**Background**

An operator of arc-welding cells runs its own robots and pays for their repairs. It needs a floor-standing six-axis robot arm to weld steel frames and brackets. The control cabinet is separate. The operator will take 600 arms a year and wants a middle-priced product.

**Goals**

- Carry 6 kg at the tool flange.
- Reach 1,500 mm from the first axis to the wrist centre and 1,647 mm to the flange.
- Turn at 130°/s or more on the first three axes, and at 150, 240 and 350°/s on the last three.
- Turn at least 145° either way at the base. In the wrist, turn 130° in roll, 90° in bend and 300° at the flange, each way.
- Repeat a position within ±0.1 mm.
- Bring a torch lead of up to 25 mm diameter to the torch without it catching on work or fixtures.
- Hold its pose when the power fails, and know its position afterwards. Routine upkeep must not lose that position.
- Survive a full-speed run into the end of the base's travel without damage to frame or gearing.
- Allow cables and other wear parts outside the gearboxes to be changed on site without splitting a main joint.

**Constraints**

- Mass: 200 kg at most, for the site's hoist.
- Supply: 220 V three-phase and 4.64 kVA, through the cabinet.
- Floor: four M16 anchors on a 340 mm square.
- Torch holder: six M5 screws on a 74 mm circle, a 5 mm dowel and a 46 mm spigot.
- Wire feeder: carried on the arm by four M6 screws at 70 × 72 mm. Its mass counts against the payload.
- Surroundings: welding spatter, dust and fume, 5 to 40 °C, two shifts.
- Safety to ISO 10218-1.

**Design reasoning**

### What 6 kg at full stretch asks

The links are 170 mm from the base axis to the shoulder, 690 mm to the elbow, then 612 mm forward and 220 mm up to the wrist centre. Stretched out, 170 + 690 + √(612² + 220²) = 1,510 mm. The wrist adds 137 mm, which gives 1,647 mm.

I estimate 20 kg for the upper arm, 21 for the elbow, 12 for the forearm and 4 for the wrist. With the payload, 43 kg hangs beyond the elbow, centred about 0.36 m out.

- Elbow (J3): 43 × 9.81 × 0.359 = 151 N·m.
- Shoulder (J2): (20 × 0.25 + 43 × 1.05) × 9.81 ≈ 490 N·m.
- Wrist bend (J5): (6 × 0.137 + 4 × 0.08) × 9.81 ≈ 11 N·m.

Weight far out is what costs torque, so it decides most of the layout.

### Where the lead, the motors and the arm go

| Question | Chosen | Alternative | Why the alternative loses |
|---|---|---|---|
| Torch lead | Through elbow, forearm and wrist | Outside, on brackets | A 25 mm lead would loop round a rolling wrist, among the fixtures |
| Upper arm | One-sided, bowed outward | Fork round the shoulder | Barrel and motor cap are 207 + 78 = 285 mm wide; a fork must span that and needs a second bearing |
| J5 and J6 motors | Across the forearm | Behind the elbow, with concentric shafts | Saves 1.64 kg × 9.81 × 0.35 m = 5.6 N·m at J3, but puts two more shafts and their bearings round the torch lead |
| Base cables | Up through a hollow J1 reducer | Loop round the foot | The loop would sweep the floor over ±165° |

### Six drives

| Axis | Holds, N·m | Rated / peak, N·m | Motor and overall ratio | °/s at 3,000 rpm | Brake at the joint, N·m |
|---|---|---|---|---|---|
| J1 | – | 490 / 1,225 | 1.5 kW, 110 | 163 | 1,430 |
| J2 | 490 | 600 / 1,500 | 1.5 kW, 121 | 149 | 1,570 |
| J3 | 151 | 167 / 412 | 1 kW, 81 | 222 | 259 |
| J4 | 14 | 48 / 143 | 400 W, 107 | 169 | 139 |
| J5 | 11 | 22 / 56 | 150 W, 67 | 270 | 32 |
| J6 | small | 8 / 25 | 150 W, 43 | 417, limited to 398 | 21 |

J1 to J3 have cycloidal reducers, which bear shock and carry the links on their own bearings. J4 to J6 have strain-wave units, which are light; those of J4 and J6 also leave a large bore. J3 is the tightest: its motor could give 3.18 × 81 × 0.8 = 206 N·m, but the reducer is rated at 167.

J6's belt, mitre gears and spur gears lie ahead of its 30:1 reducer, so their play is divided by 30 at the flange.

### A hole from elbow to torch

J4's reducer has a 53 mm bore. In it turns a guide tube of 51 mm outside and 47 inside, and within that lies an acetal liner of 32 mm outside and 28 inside. The 7.5 mm ring between them takes the wrist motors' 6 mm leads. Ahead of the arched forearm, the lead enters a 37 mm tube that turns with the flange.

### Bolting a one-sided arm

Six M12 screws hold the arm at J2, on a 48 mm radius. With 60 kN in each and a friction of 0.12, they hold 6 × 60 × 0.12 × 0.048 = 2.1 kN·m against a peak of 1.5. That peak needs 43 kN in each, so what is left once the aluminium has settled must be measured. A bare head would press the aluminium with 60,000 / 111 mm² = 540 MPa, so hardened steel plates lie under the heads. The reducer's pilot centres the arm, and a diamond pin only clocks it.

### A stop that bends

At full speed J1 carries about 340 J. A rigid stop with a rubber pad would have to absorb that in some 4 mm, which means 85 kN. Instead, the block stands on a soft 27.8 mm steel shank in a wide-mouthed socket. Bending by 16° at about 1.25 kN·m takes 1.25 × 0.28 = 0.35 kJ, at an estimated 12 to 18 kN. The block is then replaced.

### Cables past four moving joints

Power and encoder cables enter by two connectors at the rear of the base, pass J1 through a tube with 35 mm bushes, and branch to the J1 and J2 motors. Two trunks go on in a 34 mm conduit: 690 mm to a clamp on the arm, then 667 mm free to a curved fitting over the J3 axis. At the rear of the elbow the wrist's leads have their own plug and a slack loop, because J4 twists them.

### Castings, covers and the rest at 600 a year

| Pieces | Material | Process and what it asks |
|---|---|---|
| Base | Cast iron | Sand cast, milled; weight does no harm here |
| Turret, turntable, upper arm, elbow housing, forearm, wrist body | Aluminium A356 | Sand cast on cores, milled; 1.2° draft, mostly 7 to 8 mm walls. Iron is 2.7 times as heavy, and J3 has 16 N·m to spare |
| Six covers | PC-ABS V0 | Injection moulded, 3 mm walls; flame-retardant against spatter |
| Connector panel, conduit bracket, motor plates | Mild steel S235 | Laser cut; the bracket is bent once |
| Stop block | Mild steel S235 | Milled and left soft |
| Arm screw plates | Steel C45 | Laser cut, hardened |
| J1 and J6 spur gears | 16MnCr5 | Turned, hobbed, case-hardened |
| Cable and wrist tubes, trunnion, tool flange | Steel C45 | Turned |
| Rear plate, J4 shaft, guide tube | Aluminium 6061-T6 | Laser cut and milled, or turned |
| Liner, belt guard, bushes, conduit clamp | Acetal | Sawn, milled or turned; cables slide on it |

Motors, reducers, belts, pulleys, mitre gears, bearings, seals, connectors and conduit are bought.

### Assembly and upkeep

The base takes the J1 reducer, turntable and turret, then the J1 and J2 drives and the upper arm. The elbow is built on the bench with its J3 and J4 drives and bolted on. The forearm follows, then the wrist leads, the liner, the wrist and its belts. Harness, covers, stop block and connector panel come last.

The encoder battery is changed with the drives stopped and the power connector unplugged, since its 220 V contacts share the battery's panel, but the encoders still fed by the cabinet through the signal connector, so their turn counts stay. With the torch lead and the wrist plug pulled and the guard loosened, the J4 belt comes off. The J5 and J6 belts lie under the forearm's side covers. Each joint must be pinned at zero before its belt comes off: the brakes sit on the motors, and up to 14 N·m would swing free. The wrist leads draw out backwards once the liner is out.

### Check against the brief

| Target | Verdict |
|---|---|
| 6 kg | Not shown: with the load centred at the flange, J3 is at 90% of its rating on estimated masses. Weigh the links; above 167 N·m it needs a larger reducer. Each 100 mm of overhang adds 5.9 N·m there |
| Reach | Met: 1,510 and 1,647 mm |
| Speeds | Met: 149°/s or more on J1 to J3; 169, 270 and 398°/s beyond |
| Travel | Met: ±165° base, ±150° roll, ±110° bend, ±360° flange |
| ±0.1 mm | To be tested |
| 25 mm lead | Met for size: 28 mm at the narrowest. Its flexing at the wrist, and how far it bows out of the forearm's open underside, to be tested |
| Pose and position kept | Met for power failure and battery changes: six brakes, at least 1.7 times the load; absolute encoders, with a battery for J1 to J4. Pulling the wrist plug would cut the battery from J5 and J6, so these two have encoders that count turns without one, which cost more. Missed for belt changes: the encoders sit on the motors, so that axis must be zeroed again. With the joint pinned and the motor braked, a new belt should go back on the same teeth and keep the zero; this has to be tested. Missed too for a change of the main harness, which cuts the battery from J1 to J4: their turn counts must be set again at the zero marks. Battery-free encoders there too would cure this, and have to be priced |
| Overrun | To be tested, once the turret's dog and the base's socket are worked out for 18 kN |
| Upkeep on site | Met for belts, wrist leads and battery; missed for the shaft seals of J4 and J6, for J1's large spur gear and its bearing, and for the bearings and gears in the wrist, which need a joint opened. Will the operator accept these as workshop repairs, as reaching them in place would take a new J1 drive and wrist? Drawing the main harness through J1 to be tested |
| 200 kg | Not shown: with 70 kg for the base and 54 for the turret, my link estimates add up to 181 kg, not the rated 166. The stops for J2 and J3 must fit into the 19 kg left, so weigh the first arm and correct the rating |
| 4.64 kVA | To be tested: all six drives at rated torque and top speed give 3.9 kW before losses, more than welding asks. With 0.8 for the gearing that is 4.9 kW, over the supply, so the controller must cap the drives' sum |
| Anchors, torch holder, feeder | Met: four 18 mm holes on a 340 mm square; six M5 on 74 mm, a 5 mm dowel hole and a 46 mm bore; four M6 at 70 × 72 mm. The feeder's mass comes off the 6 kg |
| Spatter, dust, temperature, two shifts | To be tested; the life of reducers and bearings in two shifts has yet to be worked out |
| ISO 10218-1 | Missed on hard stops: only J1 has one, and J2 and J3 rely on the controller's limits. Both need hard stops just past their travel; the loads on them, and where the castings can bear these clear of the conduit, have to be worked out, and they add some mass. These stops aren't in the model that follows, and it can't be released without them. The rest is to be assessed |
| Middle price | Not costed; needs quotes at 600 a year |

The conduit is the weak spot. Its tightest bend is an estimated 105 mm, against 102 for three diameters, and a softer conduit would bend tighter. Its loop also passes the stop block by only about 11 mm. Both must be checked on the first arm, and the clamp moved if either fails. The 13 mm power trunk inside bends at 8 diameters there, which its maker has to confirm. J6's belt also turns the flange slightly when J5 moves, and the controller has to take that out.

design.py (build123d, millimetres) builds the pieces and their assembly, and ends with product, the parts list, where each made piece names the folder of its shop programs. Its other words: bodies: what moves as one, the first standing still; joins: how the copies of a body hold; joints: a tree, each at 0 in the pose drawn; couples: gears, screws, belts and cables; cables: drawn only; order: each copy with the way it comes from, and how far; show: about six seconds of the product at work; stands: false if it is held, hung or bolted down; mounted: what a wall, door or bench holds; carries: the load of its use; yearly: how many are made in a year; spec: the ratings, loads, sizes and flows of such a product; drives: what moves each axis; tools: tool points with their payload. Part 1 of 5:

FILE: design.py
"""Six-axis arc-welding robot with a hollow wrist: 6 kg, 1,500 mm to the wrist centre, 1,647 mm to the flange."""

import functools
import math
from bisect import bisect
from itertools import accumulate
from typing import NamedTuple

from build123d import *


# ---------------------------------------------------------------- axes
SHOULDER_X, SHOULDER_Z = 170, 525  # J2 from J1 and from the floor
ARM_LENGTH = 690  # J2 to J3
ELBOW_RISE = 220  # J3 to the J4 line
FORE_LENGTH = 612  # J3 to the wrist centre
WRIST_LENGTH = 137  # wrist centre to the flange's face
JOINT_Y, SEAM = -112, 1.5  # the faces of J2 and J3, and the gap to the upper arm

# ---------------------------------------------------------------- shop sizes
DRAFT, STOCK, WALL, MOTOR_WALL = 1.2, 3, 8, 12  # castings: degrees, machining stock, walls
BLEND, WIDE_BLEND = 4, 10  # where cast bodies meet
SPOT = 2  # what is faced off a cored wall where a washer bears
SLOPE = math.tan(math.radians(DRAFT))
FIT, EASY, LEAD, PILOT = 0.02, 0.16, 0.5, 3  # a spigot is FIT under its H7 bore, a large one EASY; lead-in chamfer; depth of a pilot recess
TIGHT, SNUG, K5 = 0.02, 0.01, 0.006  # interference: of a dowel in its hole; of a shaft in its bearing; of a shaft that also takes a pulley
SLIP = 0.01  # the wrist's bearings are pressed onto their shafts by the inner ring; the outer ring, whose load stands still, slides into an H7 bore that is so much wider
BOND, FLOAT, SHIM = 0.04, 0.5, 0.3  # play for retaining compound; end room of a shaft's second bearing; the middle size of a set of shims
SHAFT_KEY = (2, 10, 1.2, 1)  # DIN 6885, for the 8 mm shafts and the thin-walled roll shaft: side, length, depth in the shaft and in the hub
PULLEY_KEYS = {8: (3, 14, 1.8, 1.4), 10: (3, 14, 1.8, 1.4), 14: (5, 14, 3, 2.3)}  # the same sizes, by diameter, of the key seats that the small motors and the J5 reducer come with
PIN_LAND = 1 / 6  # the width of a diamond pin's two lands, as a share of its diameter
SKIN, COVER_FLOOR = 3, 4  # mouldings: wall, and what lies under a screw's head
COVE, SHUT_OFF = SKIN / 2, 4  # the radius of their inside corners; the lean of a notch where cavity and core shut on each other
GATE_LAP, GATE_RELIEF = 2, (3.175, 9, 0.7)  # a cover's gate laps under its rim, and a slot in the seat clears the vestige: width, between centres, depth
SCREW_SLOT = 1.6  # the travel of a long cover's far screws in their slots
PITCH = {3: 0.5, 4: 0.7, 5: 0.8, 6: 1, 8: 1.25, 10: 1.5, 12: 1.75}
PLUG_PITCH = {8: 1, 10: 1, 18: 1.5}  # DIN 906
CLEAR = {3: 3.4, 4: 4.5, 5: 5.5, 6: 6.6, 8: 9, 10: 11, 12: 13.5}
HEAD = {3: (5.5, 2.5), 4: (7, 3), 5: (8.5, 4), 6: (10, 5), 8: (13, 6), 10: (16, 8), 12: (18, 10)}  # ISO 4762: head, key
CORD, CORD_STEP = 2.5, (3.3, 1.95)  # O-rings, and the width and depth of their seats
THIN, PLATE, STRIP, PANEL_T, THICK = 1.21, 3.04, 3.42, 4.76, 9.53  # sheet gauges


# ---------------------------------------------------------------- bought drives
class Motor(NamedTuple):
    side: float
    circle: float  # of its four screws
    screw: int
    pilot: tuple  # diameter, height
    shaft: tuple  # diameter, length
    flange: float
    stator: float  # where stator, brake and encoder end behind the flange's face
    brake: float
    encoder: tuple  # diameter, end
    key: tuple = None  # DIN 6885: width, height over the shaft; else a seat for a loose key, and a flat for a set screw
    tapped: bool = False
    pulley: float = 0  # its pulley's hub, from the flange's face


class Cycloid(NamedTuple):
    flange: tuple  # diameter, thickness
    body: tuple  # diameter, from, to
    carrier: tuple  # diameter, from, to
    screws: tuple  # the case's: thread, circle, count
    output: tuple  # the carrier's: thread, radius, spread in degrees
    sleeve: tuple  # the input gear's sleeve, shank and screw
    motor: float  # the motor's face, behind the case's


class Wave(NamedTuple):
    flange: tuple  # diameter, from, to
    output: tuple  # diameter, to
    screws: tuple  # thread, circle, count
    bore: float
    spigot: float = 0  # the case's, on the output's side


class Clip(NamedTuple):
    loop: float  # outside
    width: float
    reach: float  # from the loop's middle to the screw
    screw: int
    band: float


MOTOR_130 = Motor(130, 145, 8, (110, 5), (22, 55), 12, 100, 140, (86, 170), (6, 2.5))
MOTOR_80 = Motor(80, 90, 6, (70, 3), (19, 35), 8, 127, 164, (62, 184), (6, 2.5))
MOTOR_60 = Motor(60, 70, 5, (50, 3), (14, 30), 8, 80, 114, (50, 136), tapped=True, pulley=11)
MOTOR_40 = Motor(40, 46, 4, (30, 2.5), (8, 25), 6, 66, 94, (36, 110), tapped=True, pulley=4.5)
SOCKET_H, PLUGS = 8, {23: (27, 25, 28), 17: (21, 19, 22), 12: (16, 15, 18)}  # plugs by thread: body, height, tail
RV_60 = Cycloid((190, 24), (160, -20, 44), (135, -28, 48), (8, 175, 16), (12, 48, 38), (40, 24, 6), 107)
RV_20 = Cycloid((145, 18), (124, -18, 32), (105, -29, 36), (6, 133, 16), (10, 34, 42), (34, 20, 5), 84)
RV_C_CARRIER, RV_C_BORE, RV_C_CASE, RV_C_FLANGE, RV_C_SPIGOT = (150, 68), 57, (182, 8, 64), (222, 26, 50), 176
WAVE_32 = Wave((142, 0, 18), (110, 56), (5, 130, 12), 60)
WAVE_25 = Wave((93, 88, 113), (70, 124), (3, 84, 8), 46)  # along J6, from the wrist centre
WAVE_20 = Wave((90, -14, 0), (70, 23), (4, 81, 6), 11, 6)
J4_DOWEL_R, J5_DOWEL_R = 44, 28  # of the dowel holes in the outputs of sizes 32 and 20
J1_MODULE, J1_TEETH, J6_MODULE, J6_TEETH, MITRE_TEETH = 1.5, (28, 95), 1, (23, 53), 20
J4_PULLEYS, J5_PULLEYS, J6_PULLEYS = (5, 36, 48), (3, 24, 32), (3, 32, 20)  # pitch, teeth on the motor, teeth driven
PULLEY_HUB, PULLEY_FACE, BELT_W, BELT_T, FLAT = 7, 11, 9, 1.3, 0.5
PULLEY_LENGTH = PULLEY_HUB + PULLEY_FACE + 2
RATIO = {"j1": 32.54, "j2": 121, "j3": 81, "j4": 80, "j5": 50, "j6": 30}  # of the bought units
BACKLASH = 0.04  # off each wheel's teeth
HOSE_CLIP, LEAD_CLIP = Clip(30, 20, 26, 6, 1.5), Clip(15, 10, 14, 4, 1)
HARNESS_CLIP, LOOP_CLIP = Clip(30.6, 20, 31, 6, 1.5), Clip(16.6, 10, 15, 4, 1)  # sizes 26 and 13, as they sit with their linings squeezed on bundles of 27.6 and 14.6

# ---------------------------------------------------------------- base (origin: floor, on J1)
FOOT, FOOT_CORNER, FOOT_H, PAD, PAD_H = 416, 36, 28, 84, 5
ANCHOR_SQUARE, ANCHOR_D = 340, 18  # for M16 anchors
DRUM_R, DRUM_TOP, DRUM_FILLET = 190, 295, 10  # the drum narrows by its draft
BOX_REAR, BOX_W, BOX_TOP, BOX_EDGE = -376, 258, 232, 8
STOP_X, STOP_SIZE, STOP_SEAT, BUFFER, BUFFER_CORNER = -228, (52, 28, 65), 238, (46, 20, 6), 3  # the turret's dog meets it at 169 degrees either way
# The block stands on a mild steel shank in a socket of a solid pier. In an overrun at full speed (340 J) the shank bends by 16 degrees in the socket's wide mouth,
# at 1.0 to 1.5 kN m or 12 to 18 kN on the dog; J1 stops within 8 degrees, and the block is renewed.
SHANK_X, SHANK, SHANK_MOUTH, STOP_GAP = -216, (28, 96), (38, 25), 5  # its place; the socket's diameter and the shank's length; the mouth; the gap under the block
PIER_REAR, PIER_W, PIER_FOOT = -252, 76, 134  # it joins the box's roof to the drum and the deck
DRUM_BORE, DECK_Z, DECK_T, DECK_BOSS, DECK_RIBS = 352, 162, 11, (176, 30), 6
OUTLET_Z, OUTLET_R, OUTLET_RIB = 146, 35, 30  # J1's spent grease leaves by a well under the reducer and a passage in the far rib: its height, the well's place, the rib's width
PANEL, PANEL_Z, PANEL_OPENING = (232, 184), 130, (196, 152)
INLET, INLET_HOLES, INLET_CUT, INLET_Z = (113, 43, 28), (103, 32), (86, 35), (50, -50)  # heavy-duty housings, size 16B
LEVER_W, LEVER_REACH = 57, 66  # the housings' locking levers
BOARD, BOARD_AT, STANDOFF = (96, 42, 1.6), (-42, 0), 12
PACK, PACK_AT, STRAP, EARTH_AT = (30, 52, 15), (54, 0), (14, 30), (76, 46)
CUSHION, CUSHION_GAP = (18, 40, 3), 2  # foam under the cells, and what the strap leaves of it
BOX_FLOOR, BUNDLE_Z, BOX_EARTH_AT = 35, 56, (66, 70)  # the floor, the harness's height, the earth's place on the rib
RIB_X, RIB_T, RIB_Y, RIB_TOP = -244, 12, (24, 78), 92  # it faces the opening, and takes the harness's post and the earth
LABEL, LABEL_AT = (84, 74), (-330, 102)
TUBE, TUBE_TOP = (45, 38, 43), 302  # outside, bore, foot
TUBE_BUSH, BUSH_COLLAR, BUSH_PRESS = (40, 35, 10), (42, 4), 0.09  # seat, bore, length; they keep the harness off the tube's steel

# ---------------------------------------------------------------- turntable (origin: its top, on J1)
TABLE_R, TABLE_T, TABLE_HUB, TABLE_CHAMBER = 172, 16, 117, (156, 34)
J1_MOTOR_X = -J1_MODULE * sum(J1_TEETH) / 2
WHEEL_Z, WHEEL_FACE, WHEEL_BORE, SUN_JOURNAL = 80, 16, 58, 106  # above the deck
PINION_HUB, PINION_FACE, PINION_LENGTH = 34, 18, 37
GREASE_AT, TABLE_EARTH_AT = [(-6, 56), (18, -48)], (-12, -44)  # inlet and vent, and the earth; all lie in the opening of the turret's floor
POST, POST_Y, POST_CLIP_Z = (12, 25, 33), 36, 21  # it carries the harness's clip

# ---------------------------------------------------------------- turret (origin: its seat, on J1)
TURRET_Z = 300
FLANGE_R, FLANGE_H, FLANGE_BOLTS = 178, 17, (160, (-116, -52, 52, 84, 116))
DOG_REACH, DOG_W = 224, 36
BARREL_R, BARREL_END, BARREL_Z, BARREL_BORE = 109, 95, SHOULDER_Z - TURRET_Z, 194
TRUNK_REAR, TRUNK_HALF, TRUNK_LEAN, TRUNK_ROUNDS = -169, 95, 0.03, (48, 66)
TRUNK = [(10, 163), (35, 164), (55, 168), (80, 179), (105, 200), (125, 224), (145, 238), (190, 240), (266, 240)]  # height, front
RAKE_Z, RAKE_END, RAIL = 206, 70, 72  # the cover's seat rises at 45 degrees through this height on J1, and ends so far up it
HOOD = [(20, TRUNK_REAR), (110, TRUNK_REAR), (150, TRUNK_REAR), (172, -165), (192, -150), (218, -118), (245, -70), (265, -20), (281, 34)]  # height, back
CAP = [(0, 0, BARREL_R), (-72, -120, 32), (-50, -120, 38), (46, -150, -44)]  # the circles round which the cap's outline runs, from J2
CAP_DEPTH, CAP_BEVEL = 42, (36, 26)  # its straight part; the bevel's length and fall
J2_MOTOR_TURN = -112  # its sockets point into the cap's tail
PORT_AT, PORT_Y, PORT_D, PORT_BORE = (-16, 68), -110, 90, 40  # where the conduit leaves
BUSH_AT, BUSH_Y, BUSH = (-95, 78), -100, (30, 13, 16, 20)  # head, its length, bore, thread
CONDUIT_D, CONDUIT_THREAD, CONDUIT_HOLE, FITTING = 34, 32, 32.5, (46, 24, 26)  # fitting: outside, length, bore
BEND_R, BEND_FLANGE = 42, (42, 8)  # the curved fitting at the elbow: the radius of its middle line; its flange
MARK, MARK_SEAT, MARK_SUNK, MARK_1_ANGLE = (26, 14, 8), 19, 1.5, 215
GAUGE_PIN, PRONG_PIN = 4, 6  # at zero, the setting gauge lies in a mark's slot and its pin enters a reamed hole in the next link

# ---------------------------------------------------------------- upper arm (origin: on J2)
HUB2_R, HUB3_R, ARM_FACE = 110, 87, JOINT_Y - SEAM
# height, half width, outer face, inner face, outer bevel across and deep, inner bevel across and deep
ARM = [(-110, 0, -192, -104, 10, 11, 3, 3), (0, 110, -228, -104, 10, 12, 3, 3), (45, 103, -245, -104, 12, 15, 8, 18), (100, 91, -267, -108, 16, 20, 35, 50),
       (170, 78, -287, -152, 20, 24, 28, 36), (260, 68, -294, -182, 22, 25, 17, 19), (350, 64, -293, -193, 22, 25, 14, 14), (440, 63, -284, -187, 21, 24, 14, 15),
       (530, 68, -266, -164, 19, 22, 21, 27), (610, 76, -234, -109, 14, 18, 32, 48), (655, 83, -210, -104, 11, 13, 8, 16), (690, 87, -194, -104, 9, 10, 3, 3), (777, 0, -167, -104, 8, 9, 3, 3)]
WINDOW2, WINDOW3 = (87, 92, 38), (66, -84, 36)  # radius at the axis, place and radius of the narrow end
WEB2_Y, WEB3_Y = -180, -162
CLIP_PADS, CLIP_PAD, CLIP_X = ((173, -296), (521, -274)), (72, 42), 23  # height and face of each pad; its size; its screw
CLAMPS, CLAMP_SPAN, CLAMP = ((138, -277, -262), (562, -253, -238)), 56, (70, 44, 14)  # height, screw seat, inner seat: the conduit's clamp below, its rubbing bar above
CLAMP_AIM, CLAMP_RISE = (30, 10), 5  # the clamp aims the conduit so far out of the window and forward; its middle stands so far above its screws
CLAMP_T, CLAMP_RIB = 28, (1.2, 1.5)  # its length along the conduit; the width and height of its rib, for a corrugation of NW29 conduit

# ---------------------------------------------------------------- elbow (origin: on J3)
NOSE_R, NOSE_X, BARREL4_R, ELBOW_REAR, ELBOW_FRONT, ELBOW_HALF = 85, 232, 81, 26, 193, 66
CHIN = [(ELBOW_FRONT, 100), (148, 45)]
LEG, LEG_Y = [(0, 0, HUB3_R + 2), (138, 108, 40), (20, 131, -42)], JOINT_Y + RV_20.motor
BAY = [(178, 260, 14), (88, 260, 14), (14, 205, -60), (75, 139, 14), (112, 83, 14), (157, 83, 14), (178, 109, 14)]
BAY_Y, BAY_COVER_DEPTH, BAY_PORT_Y = -144, 74, -186
BAY_GATE_Z = 150  # the height of the cover's gate, in its front wall
PORT_TILT = 12  # the curved fitting is turned so far outward, and aims the conduit over the upper arm's hub
BRACKET_W, BRACKET_FOOT, BRACKET_TOP, BRACKET_HOLES = 50, 28, 28, (20, 32)  # the conduit's steel bracket: width, foot, its top over the port, its screws from the wall and apart
FEEDER_PADS, FEEDER_PAD, FEEDER_Z = (44, 114), (30, 92), ELBOW_RISE + 82
SEAL_RING = (178, 9, 130)  # diameter, thickness, the seal's seat
J4_SEAT, J4_CENTRES, J4_OPENING, J4_SHAFT = 190, 84.5, (126, 88), (60, 53, 82, 58)  # shaft: journal, bore, flange, pulley seat
REAR_COVER, REAR_COVER_DEPTH = [(14, 0, 53), (-14, 0, 53), (-10, -J4_CENTRES, 44), (10, -J4_CENTRES, 44)], 62
GUARD_T, GUARD_R, GUARD_POSTS = 10, (42, 37), (47, (45, 135, 270))  # the belt guard: its thickness; its radii over the two pulleys; its posts
GUARD_MOUTH, GUARD_RECESS, GUARD_SPACER = (46, 5), (54, 4), (4.3, 8, 25)  # its bell mouth's bore and radius; the recess in which the guide tube ends; its posts' sleeves
SOCKET_AT, WRIST_SOCKET, SOCKET_FLANGE, WRIST_PLUG = (51, 0), (12, 32, 16, 8), (48, 40, 2.5), (15, 32, 50)  # the wrist leads' connector: body, its tail and nose; flange, screws, thickness; plug
LOOP_CLIP_AT, LOOP_CLIP_TURN = (45, -42), -22  # the middle of the clip that holds their slack loop
JUNCTION, JUNCTION_AT, BAY_EARTH_AT = (56, 34, 30), (134, 196), (167, 170)
GLANDS, GLAND_Y = [(92, 84), (122, 84)], 68

# ---------------------------------------------------------------- forearm (origin: its flange, on J4)
FORE_X = 243
PIVOT = FORE_LENGTH - FORE_X
FORE_R, FORE_FLANGE, BOSS_R = 79, 20, 62
BEAM_REAR, BEAM_HALF, FORK_HALF, BOSS_Y, BRIDGE_END = 24, 96, 62, 56, 200
BEAM_TOP = [(BEAM_REAR, 112), (110, 112), (PIVOT - 8, 56)]
BEAM_UNDER = [(BEAM_REAR, 9), (85, 9), (180, -5), (PIVOT - 30, -48)]
NECK = [(38, 79, -79, 79), (100, 79, -78, 84), (170, 78, -76, 84), (280, 76, -72, 66)]  # along, half width, bottom, top
ARCH = [(FORE_FLANGE + SPOT, -62), (44, -47), (150, -29), (272, -28)]
TUNNEL_TOP, BELT_COVER_DEPTH, BELT_COVER_BEVEL = 41, 18, 10
BELT_GATE_X = 100  # the gates, along the straight part of the covers' top walls
LUG_X, LUG_R, LUG_Z = 166, 18, 117
MOTOR_SEAT_Y, BAY_HALF, BAY_Z, J5_MOTOR, J6_MOTOR = 84, 76, (48, 104), (140.5, 74), (78.3, 74)
MOTOR_PLATE, MOTOR_WINDOW, PLATE_SCREWS, TAKE_UP = (78, 48), 48, (62, 24), 2.5  # a plate slides so far each way
PRONG_BORE, PRONG_SEAT, GUIDE, GUIDE_SEAT = 72, 74, (51, 47, 274), 49  # guide tube: outside, bore, length
LINER, LINER_HOLE, COLLAR, COLLAR_FLAT = (32, 28, 308), 40, (15, 3), 9  # the torch lead runs in the acetal liner, the wrist's leads under it; the collar's seat and rim
LEAD_WAYS, FORE_EARTH_AT = ((J5_MOTOR[0], 29, 0), (J6_MOTOR[0], -29, 0)), (84, 42)  # each wrist motor's leads: along, where they rise, where they are clipped

# ---------------------------------------------------------------- wrist (origin: the wrist centre)
RING_R, RING_BACK, RING_FACE, RING_FRONT = 60, 70, 103, 126
EAR_R, EAR_Y, EAR_T, EAR_NECK = 45, 53, 12, 56
TOOL_D, TOOL_BORE = 90, 46
PINION_Y = J6_MODULE * sum(J6_TEETH) / 2
GEAR_ROOM, GEAR_X, GEAR_FACE = (WAVE_25.flange[0], 76), 78, 7
WRIST_TUBE, WRIST_SEAL, CASE_REAR = (40, 37), (47, 4), -28  # the tube that turns with the flange; its seal; the end of the pinion shaft's case
TRUNNION, MITRE_BACK = (28, 54, 7, 87), 20  # pilot, flange, its thickness, outer end; a mitre gear's mounting distance


# ================================================================ drawing aids
X, Y, Z = Vector(1, 0, 0), Vector(0, 1, 0), Vector(0, 0, 1)
UP = (Align.CENTER, Align.CENTER, Align.MIN)
CUT = Mode.SUBTRACT


def side(y):
    """The plane at y on which (x, z) is drawn; it faces -y."""
    return Plane.XZ.offset(-y)


def end(x):
    """The plane at x on which (y, z) is drawn; it faces +x."""
    return Plane.YZ.offset(x)


def level(z):
    return Plane.XY.offset(z)


def flank(way, y, at=(0, 0)):
    """The place at (x, z) on the face that lies y to that side and looks outward."""
    return Plane((at[0], way * y, at[1]), x_dir=X * -way, z_dir=Y * way).location


def polar(r, angle, about=(0, 0)):
    return about[0] + r * math.cos(math.radians(angle)), about[1] + r * math.sin(math.radians(angle))


def ring(d, count, first=0, about=(0, 0)):
    return [polar(d / 2, first + 360 * k / count, about) for k in range(count)]


def rod(d, start, stop):
    start, stop = Vector(start), Vector(stop)
    return Solid.make_cylinder(d / 2, (stop - start).length, Plane(start, z_dir=stop - start))


def block(xs, ys, zs):
    return Solid.make_box(*(abs(b - a) for a, b in (xs, ys, zs)), Plane((min(xs), min(ys), min(zs))))


def spun(profile, plane=Plane.XY):
    """A profile of (radius, height) turned about the plane's normal."""
    return Solid.revolve(Face(Wire.make_polygon([(r, 0, z) for r, z in profile])), 360, Axis.Z).moved(plane.location)


def softened(corners):
    """A closed outline through (u, v, cut); each corner is rounded by an arc that begins `cut` before it."""
    points = [Vector(u, v) for u, v, _ in corners]
    ends = []
    for k, (here, (_, _, cut)) in enumerate(zip(points, corners)):
        back, ahead = points[k - 1] - here, points[(k + 1) % len(points)] - here
        share = lambda way, other: way.length * (0.48 if other[2] else 0.95)
        cut = min(cut, share(back, corners[k - 1]), share(ahead, corners[(k + 1) % len(points)]))
        ends.append((here + back.normalized() * cut, here + ahead.normalized() * cut, -back.normalized(), cut))
    edges = []
    for k, (start, stop, way, cut) in enumerate(ends):
        if cut:
            edges.append(Edge.make_tangent_arc(start, way, stop))
        edges.append(Edge.make_line(stop, ends[(k + 1) % len(ends)][0]))
    return Wire(edges)


def hull(circles, inset=0):
    """The face inside a band laid round circles (u, v, r), listed anticlockwise; a negative r is a hollow."""
    circles, touches, edges = [(u, v, r - inset) for u, v, r in circles], [], []
    for (u0, v0, r0), (u1, v1, r1) in zip(circles, circles[1:] + circles[:1]):
        angle = math.degrees(math.atan2(v1 - v0, u1 - u0) - math.acos((r0 - r1) / math.hypot(u1 - u0, v1 - v0)))
        touches.append((Vector(polar(r0, angle, (u0, v0))), Vector(polar(r1, angle, (u1, v1)))))
    for (a, b), (c, _) in zip(touches, touches[1:] + touches[:1]):
        edges += [Edge.make_line(a, b), Edge.make_tangent_arc(b, (b - a).normalized(), c)]
    return Face(Wire(edges))


def disc(r, at=(0, 0)):
    return Face(Wire.make_circle(r, Plane((*at, 0))))


def shrunk(outline, by):
    """An outline (a face, or circles for hull) moved inward."""
    if isinstance(outline, Face):
        return Face(outline.outer_wire().offset_2d(-by, Kind.INTERSECTION)) if by else outline
    return hull(outline, by)


def curve(rows):
    """A smooth function of the first column through the other columns; it never overshoots them."""
    steps = [b[0] - a[0] for a, b in zip(rows, rows[1:])]
    rates = [[(v - u) / h for u, v in zip(a, b)] for a, b, h in zip(rows, rows[1:], steps)]
    slopes = [rates[0], *([2 * p * q / (p + q) if p * q > 0 else 0 for p, q in zip(a, b)] for a, b in zip(rates, rates[1:])), rates[-1]]

    def at(s):
        k = min(max(bisect([row[0] for row in rows], s) - 1, 0), len(steps) - 1)
        t, h = (s - rows[k][0]) / steps[k], steps[k]
        return [(1 + 2 * t) * (1 - t) ** 2 * a + t * (1 - t) ** 2 * h * p + t * t * (3 - 2 * t) * b + t * t * (t - 1) * h * q
                for a, b, p, q in zip(rows[k], rows[k + 1], slopes[k], slopes[k + 1])][1:]
    return at


def evenly(rows, count):
    """Points at even steps along the smooth line through (u, v) rows."""
    run = [0, *accumulate(math.dist(a, b) for a, b in zip(rows, rows[1:]))]
    line = curve([(s, *row) for s, row in zip(run, rows)])
    return [line(run[-1] * k / (count - 1)) for k in range(count)]


def drawn(outline, plane, depth, draft=DRAFT, inset=0):
    """An outline drawn out of a plane by depth (either way), narrowing by the draft."""
    near, far = (shrunk(outline, inset + by).outer_wire() for by in (0, abs(depth) * math.tan(math.radians(draft))))
    return Solid.make_loft([plane * near, plane.offset(depth) * far], ruled=True)


def prism(face, plane, depth):
    return Solid.extrude(plane * face, plane.z_dir * depth)


def across(outline, near, far, inset=0):
    """An outline in (x, z) drawn both ways from the parting at y = 0, to y = near and y = far."""
    return drawn(outline, side(0), -near, inset=inset).fuse(drawn(outline, side(0), -far, inset=inset))


def rounded(length, width, r, at=(0, 0)):
    return Face(softened([(at[0] + a * length / 2, at[1] + b * width / 2, r) for a, b in ((1, 1), (-1, 1), (-1, -1), (1, -1))]))


def grid(length, width, at=(0, 0)):
    return [(at[0] + a * length / 2, at[1] + b * width / 2) for a, b in ((1, 1), (-1, 1), (-1, -1), (1, -1))]


def on(plane, points):
    return [plane.from_local_coords((*point, 0)) for point in points]


def facing(point, out):
    return Plane(point, z_dir=out)


class Holes(NamedTuple):
    """Like holes in a face that looks along `out`. A pitch makes them threads; seat is a counterbore (diameter, depth)."""
    at: list
    out: Vector
    d: float
    depth: float
    pitch: float = 0
    seat: tuple = None
    reamed: bool = False

    @property
    def drill(self):
        return round(self.d - self.pitch - (0.2 if self.d < 13 else 0.5) * self.reamed, 1)

    @property
    def drilled(self):
        return self.depth + (2 * self.pitch if self.pitch else 1 if self.reamed else 0)

    def seats(self, lift=0):
        """Where the screws' heads bear: `lift` above the face, or in the counterbores."""
        return [facing(p + self.out * (lift - (self.seat[1] if self.seat else 0)), self.out).location for p in self.at]

    def threads(self, depth=None):
        return [{"male": False, "d": self.d, "pitch": self.pitch, "from": tuple(p), "to": tuple(p - self.out * (depth or self.depth))} for p in self.at]

    def clearance(self, thickness, seat=None):
        """The holes of the part, so thick, that these threads hold."""
        return Holes([p + self.out * thickness for p in self.at], self.out, CLEAR[self.d], thickness + 1, seat=seat)

    def behind(self, thickness):
        """The same through holes, from the other side of a wall so thick."""
        return self._replace(at=[p - self.out * thickness for p in self.at], out=-self.out)

    def moved(self, place):
        return self._replace(at=[(place * Pos(p)).position for p in self.at], out=(place * Pos(self.out)).position - place.position)


class Bore(NamedTuple):
    """A round seat with a lead-in, in a face that looks along `out`; `cast` is the cored hole that it is cut from."""
    at: Vector
    out: Vector
    d: float
    depth: float
    cast: float = 0
    lead: float = LEAD


def tapped(at, out, d, depth):
    return Holes(at, out, d, depth, PITCH[d])


def gauge_hole(at, out, depth=6):
    """Reamed to its floor."""
    return Holes([Vector(at)], Vector(out), GAUGE_PIN, depth)


def grease_holes(at, out, depth):
    return Holes([Vector(at)], Vector(out), 8, depth, 1)


def drill(*patterns, point=0.18):
    """Cuts hole patterns into the part that is being built."""
    for holes in patterns:
        r, core = holes.d / 2, holes.drill / 2
        top = [(0, 6), (holes.seat[0] / 2, 6), (holes.seat[0] / 2, -holes.seat[1]), (r, -holes.seat[1])] if holes.seat else [(0, 1), (r, 1)]
        step = [(core, -holes.depth), (core, -holes.drilled)] if core < r else []
        tool = spun([*top, (r, -holes.depth), *step, (0, -holes.drilled - 2 * point * core)])
        add([tool.moved(facing(p, holes.out).location) for p in holes.at], mode=CUT)


def bore(*seats):
    for seat in seats:
        r = seat.d / 2
        mouth = [(r + seat.lead, 0), (r, -seat.lead)] if seat.lead else []
        add(spun([(0, STOCK + 1), (r + seat.lead, STOCK + 1), *mouth, (r, -seat.depth), (0, -seat.depth)], facing(seat.at, seat.out)), mode=CUT)


def skim(outline, plane, height=3 * STOCK):
    """Faces off what stands over a plane, within an outline; a negative height looks the other way."""
    add(prism(outline, plane, height), mode=CUT)


def gate_at(u, v, out):
    """The middle of a cover's gate, from a point of the rim's outer edge; its x looks outward."""
    return Plane(Vector(u, v) - out * GATE_LAP / 2, x_dir=out, z_dir=Z).location


def relieve(*gates):
    """Cuts the slots under those gates into the seats of the part that is being built."""
    width, length, depth = GATE_RELIEF
    add([prism(hull([(0, way * length / 2, width / 2) for way in (-1, 1)]), level(-depth), depth + 1).moved(gate) for gate in gates], mode=CUT)


def blend(part, r, where=lambda middle: True):
    """Fillets the seam that the last feature left on the part that is being built."""
    fillet([edge for edge in part.edges(Select.NEW) if where(edge @ 0.5)], r)


def turn(profile):
    """Adds a profile of (radius, height) turned about z."""
    with BuildSketch(Plane.XZ) as section:
        Polygon(*profile, align=None)
    revolve(section.sketch, axis=Axis.Z)


def sleeve(outer, inner, start, stop):
    return [(inner / 2, start), (outer / 2, start), (outer / 2, stop), (inner / 2, stop)]


def stepped(outside, inside=()):
    """A turned profile from runs (diameter, from, to) of its outside and its bore, with every outer corner chamfered."""
    walk = lambda runs: [(d / 2, z) for d, start, stop in runs for z in (start, stop)]
    points = walk(outside) + (walk(inside)[::-1] or [(0, outside[-1][2]), (0, outside[0][1])])
    profile = []
    for k, here in enumerate(points):
        back, ahead = Vector(points[k - 1]) - Vector(here), Vector(points[(k + 1) % len(points)]) - Vector(here)
        lead = min(LEAD, back.length / 3, ahead.length / 3)
        convex = here[0] > 0 and ahead.cross(back).Z > 0
        profile += [tuple(round(v, 3) for v in Vector(here) + way.normalized() * lead)[:2] for way in (back, ahead)] if convex else [here]
    return profile


def key_place(z, d=8, key=SHAFT_KEY):
    """The floor of a key's seat in a shaft along z; it looks along +y."""
    return Plane((0, d / 2 - key[2], z), x_dir=Z, z_dir=Y)


def key_shape(plane, play=0, key=SHAFT_KEY):
    with BuildSketch(plane) as outline:
        SlotOverall(key[1] - play, key[0] - play)
    return Solid.extrude(outline.sketch.face(), plane.z_dir * key[0])


def pulley_key_seat(d):
    """The key's seat in a bought shaft, from the back of the pulley's hub."""
    return key_shape(key_place(PULLEY_LENGTH / 2, d, PULLEY_KEYS[d]), key=PULLEY_KEYS[d])


def keyway(length, d=8, key=SHAFT_KEY):
    """Cuts the keyway of a hub."""
    add(block((-key[0] / 2, key[0] / 2), (0, d / 2 + key[3]), (0, length)), mode=CUT)


def involute(module, teeth):
    """A spur gear's outline, 20 degrees, with a tooth on +x."""
    pitch_r, pressure = module * teeth / 2, math.radians(20)
    base_r, tip_r, root_r = pitch_r * math.cos(pressure), pitch_r + module, pitch_r - 1.25 * module
    roll = lambda r: math.tan(a := math.acos(min(base_r / r, 1))) - a
    half = lambda r: math.degrees((math.pi * module / 2 - BACKLASH) / (2 * pitch_r) + roll(pitch_r) - roll(r))
    low, edges = max(base_r, root_r), []
    for k in range(teeth):
        at = lambda r, way: polar(r, 360 * k / teeth + way * half(r))
        for way in (-1, 1):
            edges.append(Edge.make_three_point_arc(at(low, way), at((low + tip_r) / 2, way), at(tip_r, way)))
            if low > root_r:
                edges.append(Edge.make_line(at(root_r, way), at(low, way)))
        edges.append(Edge.make_three_point_arc(at(tip_r, -1), at(tip_r, 0), at(tip_r, 1)))
        edges.append(Edge.make_three_point_arc(at(root_r, 1), polar(root_r, 360 * (k + 0.5) / teeth), polar(root_r, 360 * (k + 1) / teeth - half(root_r))))
    return Face(Wire(edges))


def cut_teeth(module, teeth, start, stop):
    add(prism(disc(module * (teeth + 4) / 2) - involute(module, teeth), level(start), stop - start), mode=CUT)


# ================================================================ base
BOX_FACE = end(BOX_REAR)
PANEL_PLACE = Plane((BOX_REAR, 0, PANEL_Z), x_dir=-Y, z_dir=-X).location  # the panel's inner face; its z looks outward
BOX_WALL = Plane((0, -BOX_W / 2, FOOT_H), x_dir=X, z_dir=(0, -1, SLOPE))
LABEL_PLACE = (BOX_WALL.location * Pos(LABEL_AT[0], LABEL_AT[1] - FOOT_H))
MARK_1 = Plane((*polar(DRUM_R - SLOPE * (DRUM_TOP - FOOT_H) - 1, MARK_1_ANGLE), DRUM_TOP - MARK[1] / 2 - 1), x_dir=polar(1, MARK_1_ANGLE + 90), z_dir=polar(1, MARK_1_ANGLE)).location
MARK_SCREWS = tapped(on(level(0), [(-8, 0), (8, 0)]), Z, 3, 6)
MARK_FLAT = block((-MARK[0], MARK[0]), (-MARK_SEAT / 2, MARK_SEAT / 2), (0, 10))
LABEL_SCREWS = tapped(on(level(0), grid(LABEL[0] - 14, LABEL[1] - 12)), Z, 3, 6)
PANEL_SCREWS = tapped(on(level(0), [*grid(PANEL[0] - 18, PANEL[1] - 18), *((0, v * (PANEL[1] - 18) / 2) for v in (-1, 1))]), Z, 5, 10)
ANCHORS = Holes(on(level(FOOT_H), grid(ANCHOR_SQUARE, ANCHOR_SQUARE)), Z, ANCHOR_D, FOOT_H + STOCK, seat=(34, 2))
FOOT_DOWELS = Holes(on(level(0), [(ANCHOR_SQUARE / 2 + 18, v * (ANCHOR_SQUARE / 2 - 32)) for v in (-1, 1)]), -Z, 12, FOOT_H + 2, reamed=True)
DECK_SEAT = Bore(Vector(0, 0, DECK_Z + PILOT), Z, RV_C_CARRIER[0], PILOT, TUBE[2] - 2 * STOCK)
DECK_BORE = Bore(Vector(0, 0, DECK_Z), Z, TUBE[2], DECK_BOSS[1] + 1, TUBE[2] - 2 * STOCK)
DECK_SCREWS = tapped(on(level(DECK_Z), ring(118, 9, 30)), Z, 10, 21)
OUTLET_WELL = Holes(on(level(DECK_Z), [(0, OUTLET_R)]), Z, 19, DECK_Z - OUTLET_Z)
OUTLET_WAY = Holes([Vector(0, DRUM_R - 2, OUTLET_Z)], Y, 16.5, DRUM_R - 2 - OUTLET_R)
OUTLET_PLUG = OUTLET_WAY._replace(d=18, depth=15, pitch=PLUG_PITCH[18])
DECK_RING = 136  # the O-ring under the reducer's carrier, outside its screws
BOX_POST_SCREW = tapped(on(end(RIB_X), [(POST_Y + 5, BUNDLE_Z + (HARNESS_CLIP.loop + POST[0]) / 2)]), -X, 6, RIB_T + 2)
BOX_EARTH_SCREW = tapped(on(end(RIB_X), [BOX_EARTH_AT]), -X, 4, 8)
DECK_DRAINS = Holes(on(level(DECK_Z), ring(280, 6)), Z, 6.6, DECK_T + 6)  # they also hold the casting on the mill
STOP_SOCKET = Holes(on(level(STOP_SEAT), [(SHANK_X, 0)]), Z, SHANK[0], SHANK[1] - STOP_GAP, seat=SHANK_MOUTH)
STOP_SET = tapped([Vector(PIER_REAR, 0, STOP_SEAT - 60)], -X, 8, SHANK_X - PIER_REAR - SHANK[0] / 2 + 3)


@functools.cache
def base_outside():
    top_r, top_half = DRUM_R - SLOPE * (DRUM_TOP - FOOT_H), BOX_W / 2 - SLOPE * (BOX_TOP - FOOT_H)
    with BuildPart() as base:
        box = softened([(-BOX_W / 2, FOOT_H, 0), (BOX_W / 2, FOOT_H, 0), (top_half, BOX_TOP, BOX_EDGE), (-top_half, BOX_TOP, BOX_EDGE)])
        add(prism(Face(box), end(BOX_REAR - 10), 10 - BOX_REAR))
        split(bisect_by=Plane((BOX_REAR - 1.5, 0, BOX_TOP), z_dir=(1, 0, -SLOPE)))
        turn([(0, FOOT_H), (DRUM_R, FOOT_H), (top_r, DRUM_TOP - 2), (top_r - 2, DRUM_TOP), (0, DRUM_TOP)])
        blend(base, DRUM_FILLET, lambda p: p.Z > FOOT_H + 1)
        for way in (-1, 1):  # the box's walls blend into the foot
            heel, toe = way * (BOX_W / 2 - 0.5), way * (BOX_W / 2 + DRUM_FILLET)
            with BuildSketch(end(2 - FOOT / 2)):
                with BuildLine():
                    Polyline((heel, FOOT_H + DRUM_FILLET - 1), (heel, FOOT_H), (toe, FOOT_H))
                    RadiusArc((toe, FOOT_H), (heel, FOOT_H + DRUM_FILLET - 1), way * (DRUM_FILLET + 2))
                make_face()
            bead = extrude(amount=FOOT / 4, dir=X, mode=Mode.PRIVATE)
            add(bead.split(Plane((3 - FOOT / 2, 0, FOOT_H), z_dir=(1, 0, -1))))
        with BuildSketch(Plane.XZ):
            with BuildLine():
                toe, heel = (DRUM_R + DRUM_FILLET, FOOT_H), (DRUM_R - 0.5, FOOT_H + DRUM_FILLET)
                Polyline(heel, (heel[0], FOOT_H), toe)
                RadiusArc(toe, heel, DRUM_FILLET + 1)
            make_face()
        revolve(axis=Axis.Z)
        with BuildSketch(mode=Mode.PRIVATE) as foot:
            Rectangle(FOOT, FOOT)
            chamfer(foot.vertices(), FOOT_CORNER)
        add(drawn(foot.face(), level(FOOT_H), -FOOT_H - STOCK))
        for way in (0, 90):  # relieved between the four pads
            with BuildSketch(Plane.XZ.rotated((0, 0, way))):
                with Locations((0, PAD_H)):
                    Trapezoid(FOOT - 2 * PAD, PAD_H + STOCK, 60, align=(Align.CENTER, Align.MAX))
            extrude(amount=FOOT, both=True, mode=CUT)
        add(drawn(rounded(STOP_SIZE[0] + 16, SHANK_MOUTH[0] + 10, 12, (STOP_X + 2, 0)), level(BOX_TOP - 1), STOP_SEAT + STOCK - BOX_TOP + 1, 5))
        blend(base, BLEND - 1)
    return base.part


@functools.cache
def base_room():
    """What the cores form: the well over the deck, the ribbed room under it, and the box."""
    r, under, boss, cored = DRUM_BORE / 2, DECK_Z - 4 - DECK_T, DECK_BOSS[0] / 2, DECK_BORE.cast / 2
    top, low = DECK_SEAT.at.Z + STOCK, DECK_Z - DECK_BOSS[1]
    with BuildPart() as room:
        with BuildSketch(Plane.XZ):
            add(Face(softened([(0, -10, 0), (r + 6, -10, 0), (r + 4, under, 6), (boss + 8, under, 4), (boss, low, 4), (cored, low, 0), (cored, top, 0),
                               (boss, top, 0), (boss + 8, under + DECK_T, 4), (r + 2, under + DECK_T, 6), (r - 1, DRUM_TOP + 10, 0), (0, DRUM_TOP + 10, 0)])))
        revolve(axis=Axis.Z)
        for k in range(DECK_RIBS):
            with BuildSketch(Plane.XZ.rotated((0, 0, 360 * (k + 0.5) / DECK_RIBS))):
                Polygon((boss - 4, DECK_Z), (boss - 4, low + 4), (r + 9, under - 45), (r + 9, DECK_Z - 8), align=None)
            extrude(amount=WALL / 2, both=True, mode=CUT)
        inside = prism(rounded(BOX_W - 2 * WALL - 6, 2 * (PANEL_Z - BOX_FLOOR), 6, (0, PANEL_Z)), end(BOX_REAR + 14), 240)
        add(inside - rod(2 * DRUM_R, (0, 0, 0), (0, 0, DRUM_TOP)) - prism(rounded(100, PIER_W, 24, (PIER_REAR + 50, 0)), level(PIER_FOOT), BOX_TOP - PIER_FOOT))
        add(prism(rounded(OUTLET_RIB, under + 6 - low, 10, (0, (under + 6 + low) / 2 - 1)), side(boss - 10), boss - DRUM_R - 10), mode=CUT)
        add(block((RIB_X, RIB_X + RIB_T), RIB_Y, (BOX_FLOOR - 1, RIB_TOP)), mode=CUT)
        add(prism(rounded(*PANEL_OPENING, 10, (0, PANEL_Z)), end(BOX_REAR - 12), 30))
        add(prism(rounded(130, 80, 15, (0, 80)), end(-DRUM_R - 15), 55))  # the harness's way from the box into the drum
    return room.part


def make_base():
    with BuildPart() as base:
        add(base_outside())
        add(base_room(), mode=CUT)
        skim(rounded(FOOT + 10, FOOT + 10, 0), level(0), -2 * STOCK)
        skim(rounded(BOX_W + 10, BOX_TOP, 0, (0, PANEL_Z)), BOX_FACE, -4 * STOCK)
        skim(disc(DECK_BOSS[0] / 2 + 10), level(DECK_SEAT.at.Z))
        skim(rounded(STOP_SIZE[0] + 18, 60, 0, (STOP_X + 2, 0)), level(STOP_SEAT))
        add(MARK_FLAT.moved(MARK_1), mode=CUT)
        bore(DECK_SEAT, DECK_BORE)
        skim(disc(DECK_RING / 2 + CORD_STEP[0]) - disc(DECK_RING / 2), level(DECK_Z), -CORD_STEP[1])
        drill(ANCHORS, FOOT_DOWELS, DECK_SCREWS, OUTLET_WELL)
        drill(STOP_SOCKET, point=0)
        drill(DECK_DRAINS, OUTLET_WAY, OUTLET_PLUG, STOP_SET, BOX_POST_SCREW, BOX_EARTH_SCREW, PANEL_SCREWS.moved(PANEL_PLACE), LABEL_SCREWS.moved(LABEL_PLACE), MARK_SCREWS.moved(MARK_1), point=0.3)
    return base.part


# ================================================================ turntable
TABLE_FOOT = DECK_Z + RV_C_FLANGE[2] - TURRET_Z
CASE_1_SCREWS = tapped(on(level(RV_C_FLANGE[2]), ring(204, 8, 22.5)), Z, 10, 22)
TABLE_CASE_HOLES = CASE_1_SCREWS.moved(Pos(0, 0, DECK_Z - TURRET_Z)).clearance(-TABLE_FOOT, (21, 24))
TABLE_BOLTS = tapped(on(level(0), [polar(FLANGE_BOLTS[0], angle) for angle in FLANGE_BOLTS[1]]), Z, 12, 34)
TABLE_DOWEL = Holes(on(level(0), [polar(FLANGE_BOLTS[0], 0)]), Z, 8 - TIGHT, 12, reamed=True)
TABLE_PILOT = Bore(Vector(0, 0, TABLE_FOOT), -Z, RV_C_SPIGOT, 16, TABLE_CHAMBER[0], 1)
TABLE_BEARING = Bore(Vector(0, 0, -TABLE_CHAMBER[1]), -Z, 72 - TIGHT, DECK_Z + SUN_JOURNAL + 9 + FLOAT - TURRET_Z + TABLE_CHAMBER[1], 52)

TABLE_RELIEF = Bore(TABLE_BEARING.at + Z * TABLE_BEARING.depth, -Z, 65, 2, 52, 0)
TABLE_SEAL = Bore(Vector(0, 0, 0), Z, 60, 8, 52)
TABLE_PLUGS = Holes(on(level(0), GREASE_AT), Z, 10, TABLE_CHAMBER[1] + STOCK + 2, 1)
TABLE_EARTH_SCREW = tapped(on(level(0), [TABLE_EARTH_AT]), Z, 4, 9)
POST_AT = (HARNESS_CLIP.loop / 2 + POST[0] / 2, POST_Y)
POST_SCREW = tapped(on(level(0), [(POST_AT[0], POST_Y + 5)]), Z, 6, 14)
J1_MOTOR_PLACE = Pos(J1_MOTOR_X, 0, 0) * Rot(180, 0, 0)


def motor_screws(motor, depth):
    """The threads that hold a motor, in its own frame: the flange's face is z = 0 and the shaft points up."""
    return tapped(on(level(0), ring(motor.circle, 4, 45)), -Z, motor.screw, depth)


def bosses(threads):
    """The metal that keeps blind threads shut against the grease behind a thin wall."""
    return [rod(2.5 * threads.d, p, p - threads.out * (threads.drilled + 4)) for p in threads.at]


def motor_seat(motor, place, depth, cast):
    """The pilot bore for a motor, and the step for its O-ring."""
    at, out = place.position, place.position - (place * Pos(Z)).position
    return Bore(at, out, motor.pilot[0] + 2 * CORD_STEP[0], CORD_STEP[1], cast, 0), Bore(at - out * CORD_STEP[1], out, motor.pilot[0], depth - CORD_STEP[1], cast)


TABLE_MOTOR_SEAT = motor_seat(MOTOR_130, J1_MOTOR_PLACE, 7, 52)
TABLE_MOTOR_SCREWS = motor_screws(MOTOR_130, 16).moved(J1_MOTOR_PLACE)


@functools.cache
def table_outside():
    with BuildPart() as table:
        with BuildSketch(Plane.XZ):
            add(Face(softened([(0, STOCK, 0), (TABLE_R + STOCK - 0.5, STOCK, 0), (TABLE_R + STOCK, -TABLE_T, 0), (TABLE_HUB + 2, -TABLE_T, 8), (TABLE_HUB, TABLE_FOOT - STOCK, 0), (0, TABLE_FOOT - STOCK, 0)])))
        revolve(axis=Axis.Z)
        for way in (-1, 1):  # flats for the vise
            add(drawn(rounded(120, 40, 0, (0, way * (TABLE_HUB + 13))), level(TABLE_FOOT - 5), 50), mode=CUT)
        add(drawn(disc(38, (J1_MOTOR_X, 0)), level(-TABLE_T), -56, 2))
        for p in TABLE_BOLTS.at + [p for p in TABLE_MOTOR_SCREWS.at if p.X < J1_MOTOR_X]:
            inward = Vector(p.X, p.Y).normalized() * (TABLE_HUB - 6)
            add(drawn([(p.X, p.Y, 12), (inward.X, inward.Y, 11)], level(-TABLE_T), -12, 5))
    return table.part


@functools.cache
def table_room():
    with BuildPart() as room:
        turn([(0, 10), (26, 10), (26, -TABLE_CHAMBER[1] - STOCK), (TABLE_CHAMBER[0] / 2 - 4, -TABLE_CHAMBER[1] - STOCK), (TABLE_CHAMBER[0] / 2, -TABLE_CHAMBER[1] - STOCK - 4),
              (TABLE_CHAMBER[0] / 2, TABLE_FOOT - 10), (0, TABLE_FOOT - 10)])
        add(rod(TABLE_MOTOR_SEAT[0].cast, (J1_MOTOR_X, 0, -63), (J1_MOTOR_X, 0, 10)))  # the pinion's pocket
    return room.part


def make_turntable():
    with BuildPart() as table:
        add(table_outside())
        add(table_room(), mode=CUT)
        add(spun([(0, -200), (TABLE_R - EASY / 2, -200), (TABLE_R - EASY / 2, -1), (TABLE_R - 1, 0), (0, 0)]), mode=Mode.INTERSECT)
        skim(disc(TABLE_HUB + 10), level(TABLE_FOOT), -STOCK - 1)
        skim(disc(48), level(-TABLE_CHAMBER[1]), -STOCK - 1)
        bore(TABLE_PILOT, TABLE_BEARING, TABLE_RELIEF, TABLE_SEAL, *TABLE_MOTOR_SEAT)
        drill(TABLE_CASE_HOLES, TABLE_BOLTS, TABLE_DOWEL, TABLE_MOTOR_SCREWS, TABLE_PLUGS, TABLE_EARTH_SCREW, POST_SCREW)
    return table.part


# ================================================================ turret
RAKE = Plane((0, 0, RAKE_Z), x_dir=(1, 0, 1), z_dir=(-1, 0, 1))
AT_J2 = Pos(SHOULDER_X, 0, BARREL_Z)
J2_PLACE = AT_J2 * side(JOINT_Y).location  # the reducer's frame: z toward the arm
J2_MOTOR_PLACE = J2_PLACE * Pos(0, 0, -RV_60.motor) * Rot(0, 0, J2_MOTOR_TURN)
CAP_PLACE = AT_J2 * Plane((0, BARREL_END, 0), x_dir=-X, z_dir=Y).location
CAP_SCREWS = [(*polar(BARREL_R - 6, 0), 0), (*polar(BARREL_R - 6, 100), 100), (*polar(BARREL_R - 6, 180), 180), (-52, -151, 270)]  # place, and the way its groove opens
HOOD_SCREWS = [(s, way * (TRUNK_HALF - TRUNK_LEAN * (RAKE_Z + s * 0.7) - 7), way * 90) for s in (-125, 30) for way in (-1, 1)]
HOOD_GATE, CAP_GATE = gate_at(RAKE_END - 1, 0, X), gate_at(0, BARREL_R, Y)
MARK_2 = AT_J2 * Plane((BARREL_R - MARK_SUNK, JOINT_Y + MARK[1] / 2 + 1, 0), x_dir=Z, z_dir=X).location


def case_screws(unit, depth):
    return tapped(on(level(0), ring(unit.screws[1], unit.screws[2], 180 / unit.screws[2])), Z, unit.screws[0], depth)


def cover_screws(places, d=4, depth=11):
    return tapped(on(level(0), [place[:2] for place in places]), Z, d, depth)


TURRET_PILOT = Bore(Vector(0, 0, -PILOT), -Z, 2 * TABLE_R, PILOT)
TURRET_BOLT_HOLES = Holes(TABLE_BOLTS.at, -Z, CLEAR[12], FLANGE_H + 6)
TURRET_DOWEL = TABLE_DOWEL._replace(out=-Z, d=8 + FIT, depth=10)
TURRET_SCALLOPS = [polar(FLANGE_R + 9, angle) for angle in FLANGE_BOLTS[1]]  # the bolts' seats are faced from the rim
TURRET_CASE_SEAT = Bore(J2_PLACE.position, -Y, RV_60.body[0], 27, RV_60.body[0] - 2 * STOCK, 1)
TURRET_CASE_SCREWS = case_screws(RV_60, 19).moved(J2_PLACE)
TURRET_MOTOR_SEAT = motor_seat(MOTOR_130, J2_MOTOR_PLACE, MOTOR_WALL + 1, 0)  # cast solid, under the riser
TURRET_MOTOR_SCREWS = motor_screws(MOTOR_130, 16).moved(J2_MOTOR_PLACE)
TURRET_CAP_SCREWS = tapped(on(side(BARREL_END), [(SHOULDER_X + u, BARREL_Z + v) for u, v, _ in CAP_SCREWS]), Y, 4, 13)
TURRET_HOOD_SCREWS = cover_screws(HOOD_SCREWS).moved(RAKE.location)
PORT_PLACE = side(PORT_Y).location * Pos(*PORT_AT)
PORT_SEAT = Bore(PORT_PLACE.position, -Y, PORT_BORE, 30, PORT_BORE - 2 * STOCK)
PORT_SCREWS = tapped(on(level(0), ring(PORT_D - 15, 4, 45)), Z, 5, 13)
BUSH_THREAD = Holes(on(side(BUSH_Y), [BUSH_AT]), -Y, BUSH[3], 20, 1.5)
TURRET_GAUGE = gauge_hole((*polar(FLANGE_R, MARK_1_ANGLE), FLANGE_H / 2), polar(1, MARK_1_ANGLE))
TURRET_PLUG = Holes([(AT_J2 * Pos(0, -60, BARREL_R + 1)).position], Z, 10, 17, 1)  # grease inlet


def trunk_section(z, rear, front, inset=0):
    half = TRUNK_HALF - TRUNK_LEAN * z - inset
    back, fore = (r - inset for r in TRUNK_ROUNDS)
    crown = SLOPE * half
    return level(z) * softened([(rear, 0, 0), (rear + crown, -half, back), (front - crown, -half, fore), (front, 0, 0), (front - crown, half, fore), (rear + crown, half, back)])


def offset_rows(rows, inset):
    """(height, x) rows moved by inset toward +x, square to their line."""
    near = [(rows[max(k - 1, 0)], rows[min(k + 1, len(rows) - 1)]) for k in range(len(rows))]
    return [(z - inset * (b[1] - a[1]) / math.dist(a, b), x + inset * (b[0] - a[0]) / math.dist(a, b)) for (z, x), (a, b) in zip(rows, near)]


def trunk(inset=0):
    return Solid.make_loft([trunk_section(z, TRUNK_REAR + inset, x, inset) for z, x in offset_rows(evenly(TRUNK, 16), -inset)])


def on_rake(xs, ys, zs):
    return block(xs, ys, zs).moved(RAKE.location)


def roof(plane, rise, reach=400):
    """All that lies over a plane, which slopes by the draft to both sides of its ridge; the ridge runs along x and stands `rise` over it."""
    section = Wire.make_polygon([(-reach, v, w) for v, w in ((0, rise), (reach, rise - SLOPE * reach), (reach, reach), (-reach, reach), (-reach, rise - SLOPE * reach))])
    return Solid.extrude(Face(section), X * 2 * reach).moved(plane.location)


@functools.cache
def turret_outside():
    with BuildPart() as turret:
        add(trunk())
        add(drawn(disc(BARREL_R + 2.2), side(0), STOCK - JOINT_Y).fuse(drawn(disc(BARREL_R + 2.2), side(0), JOINT_Y, 2 * DRAFT)).moved(AT_J2))
        blend(turret, WIDE_BLEND)
        add(roof(RAKE, 4) & block((-300, SHOULDER_X - BARREL_R + 2), (-150, 150), (0, 400)), mode=CUT)
        split(bisect_by=side(BARREL_END + 1))
        with BuildSketch(level(-20)):
            Circle(FLANGE_R)
            add(Face(softened([(150, -DOG_W / 2, 0), (DOG_REACH - 1, -DOG_W / 2, 4), (DOG_REACH, 0, 0), (DOG_REACH - 1, DOG_W / 2, 4), (150, DOG_W / 2, 0)])))
        flange = extrude(amount=60, mode=Mode.PRIVATE)
        add(drawn(CAP, side(0), -BARREL_END - STOCK, inset=-2.2).moved(AT_J2))
        u, v = PORT_AT
        port = drawn(Face(softened([(u - 50, 10, 0), (u + 72, 10, 0), (u + 72, v + 54, 34), (u - 50, v + 54, 48)])), side(-60), STOCK - PORT_Y - 60, 3)
        add([port, flange - roof(level(FLANGE_H), 4.5) - roof(Plane((0, 0, -PILOT), x_dir=X, z_dir=-Z), 6)])
        blend(turret, BLEND)
        add(drawn(disc(20, BUSH_AT), side(-70), STOCK - BUSH_Y - 70, 3))
    return turret.part
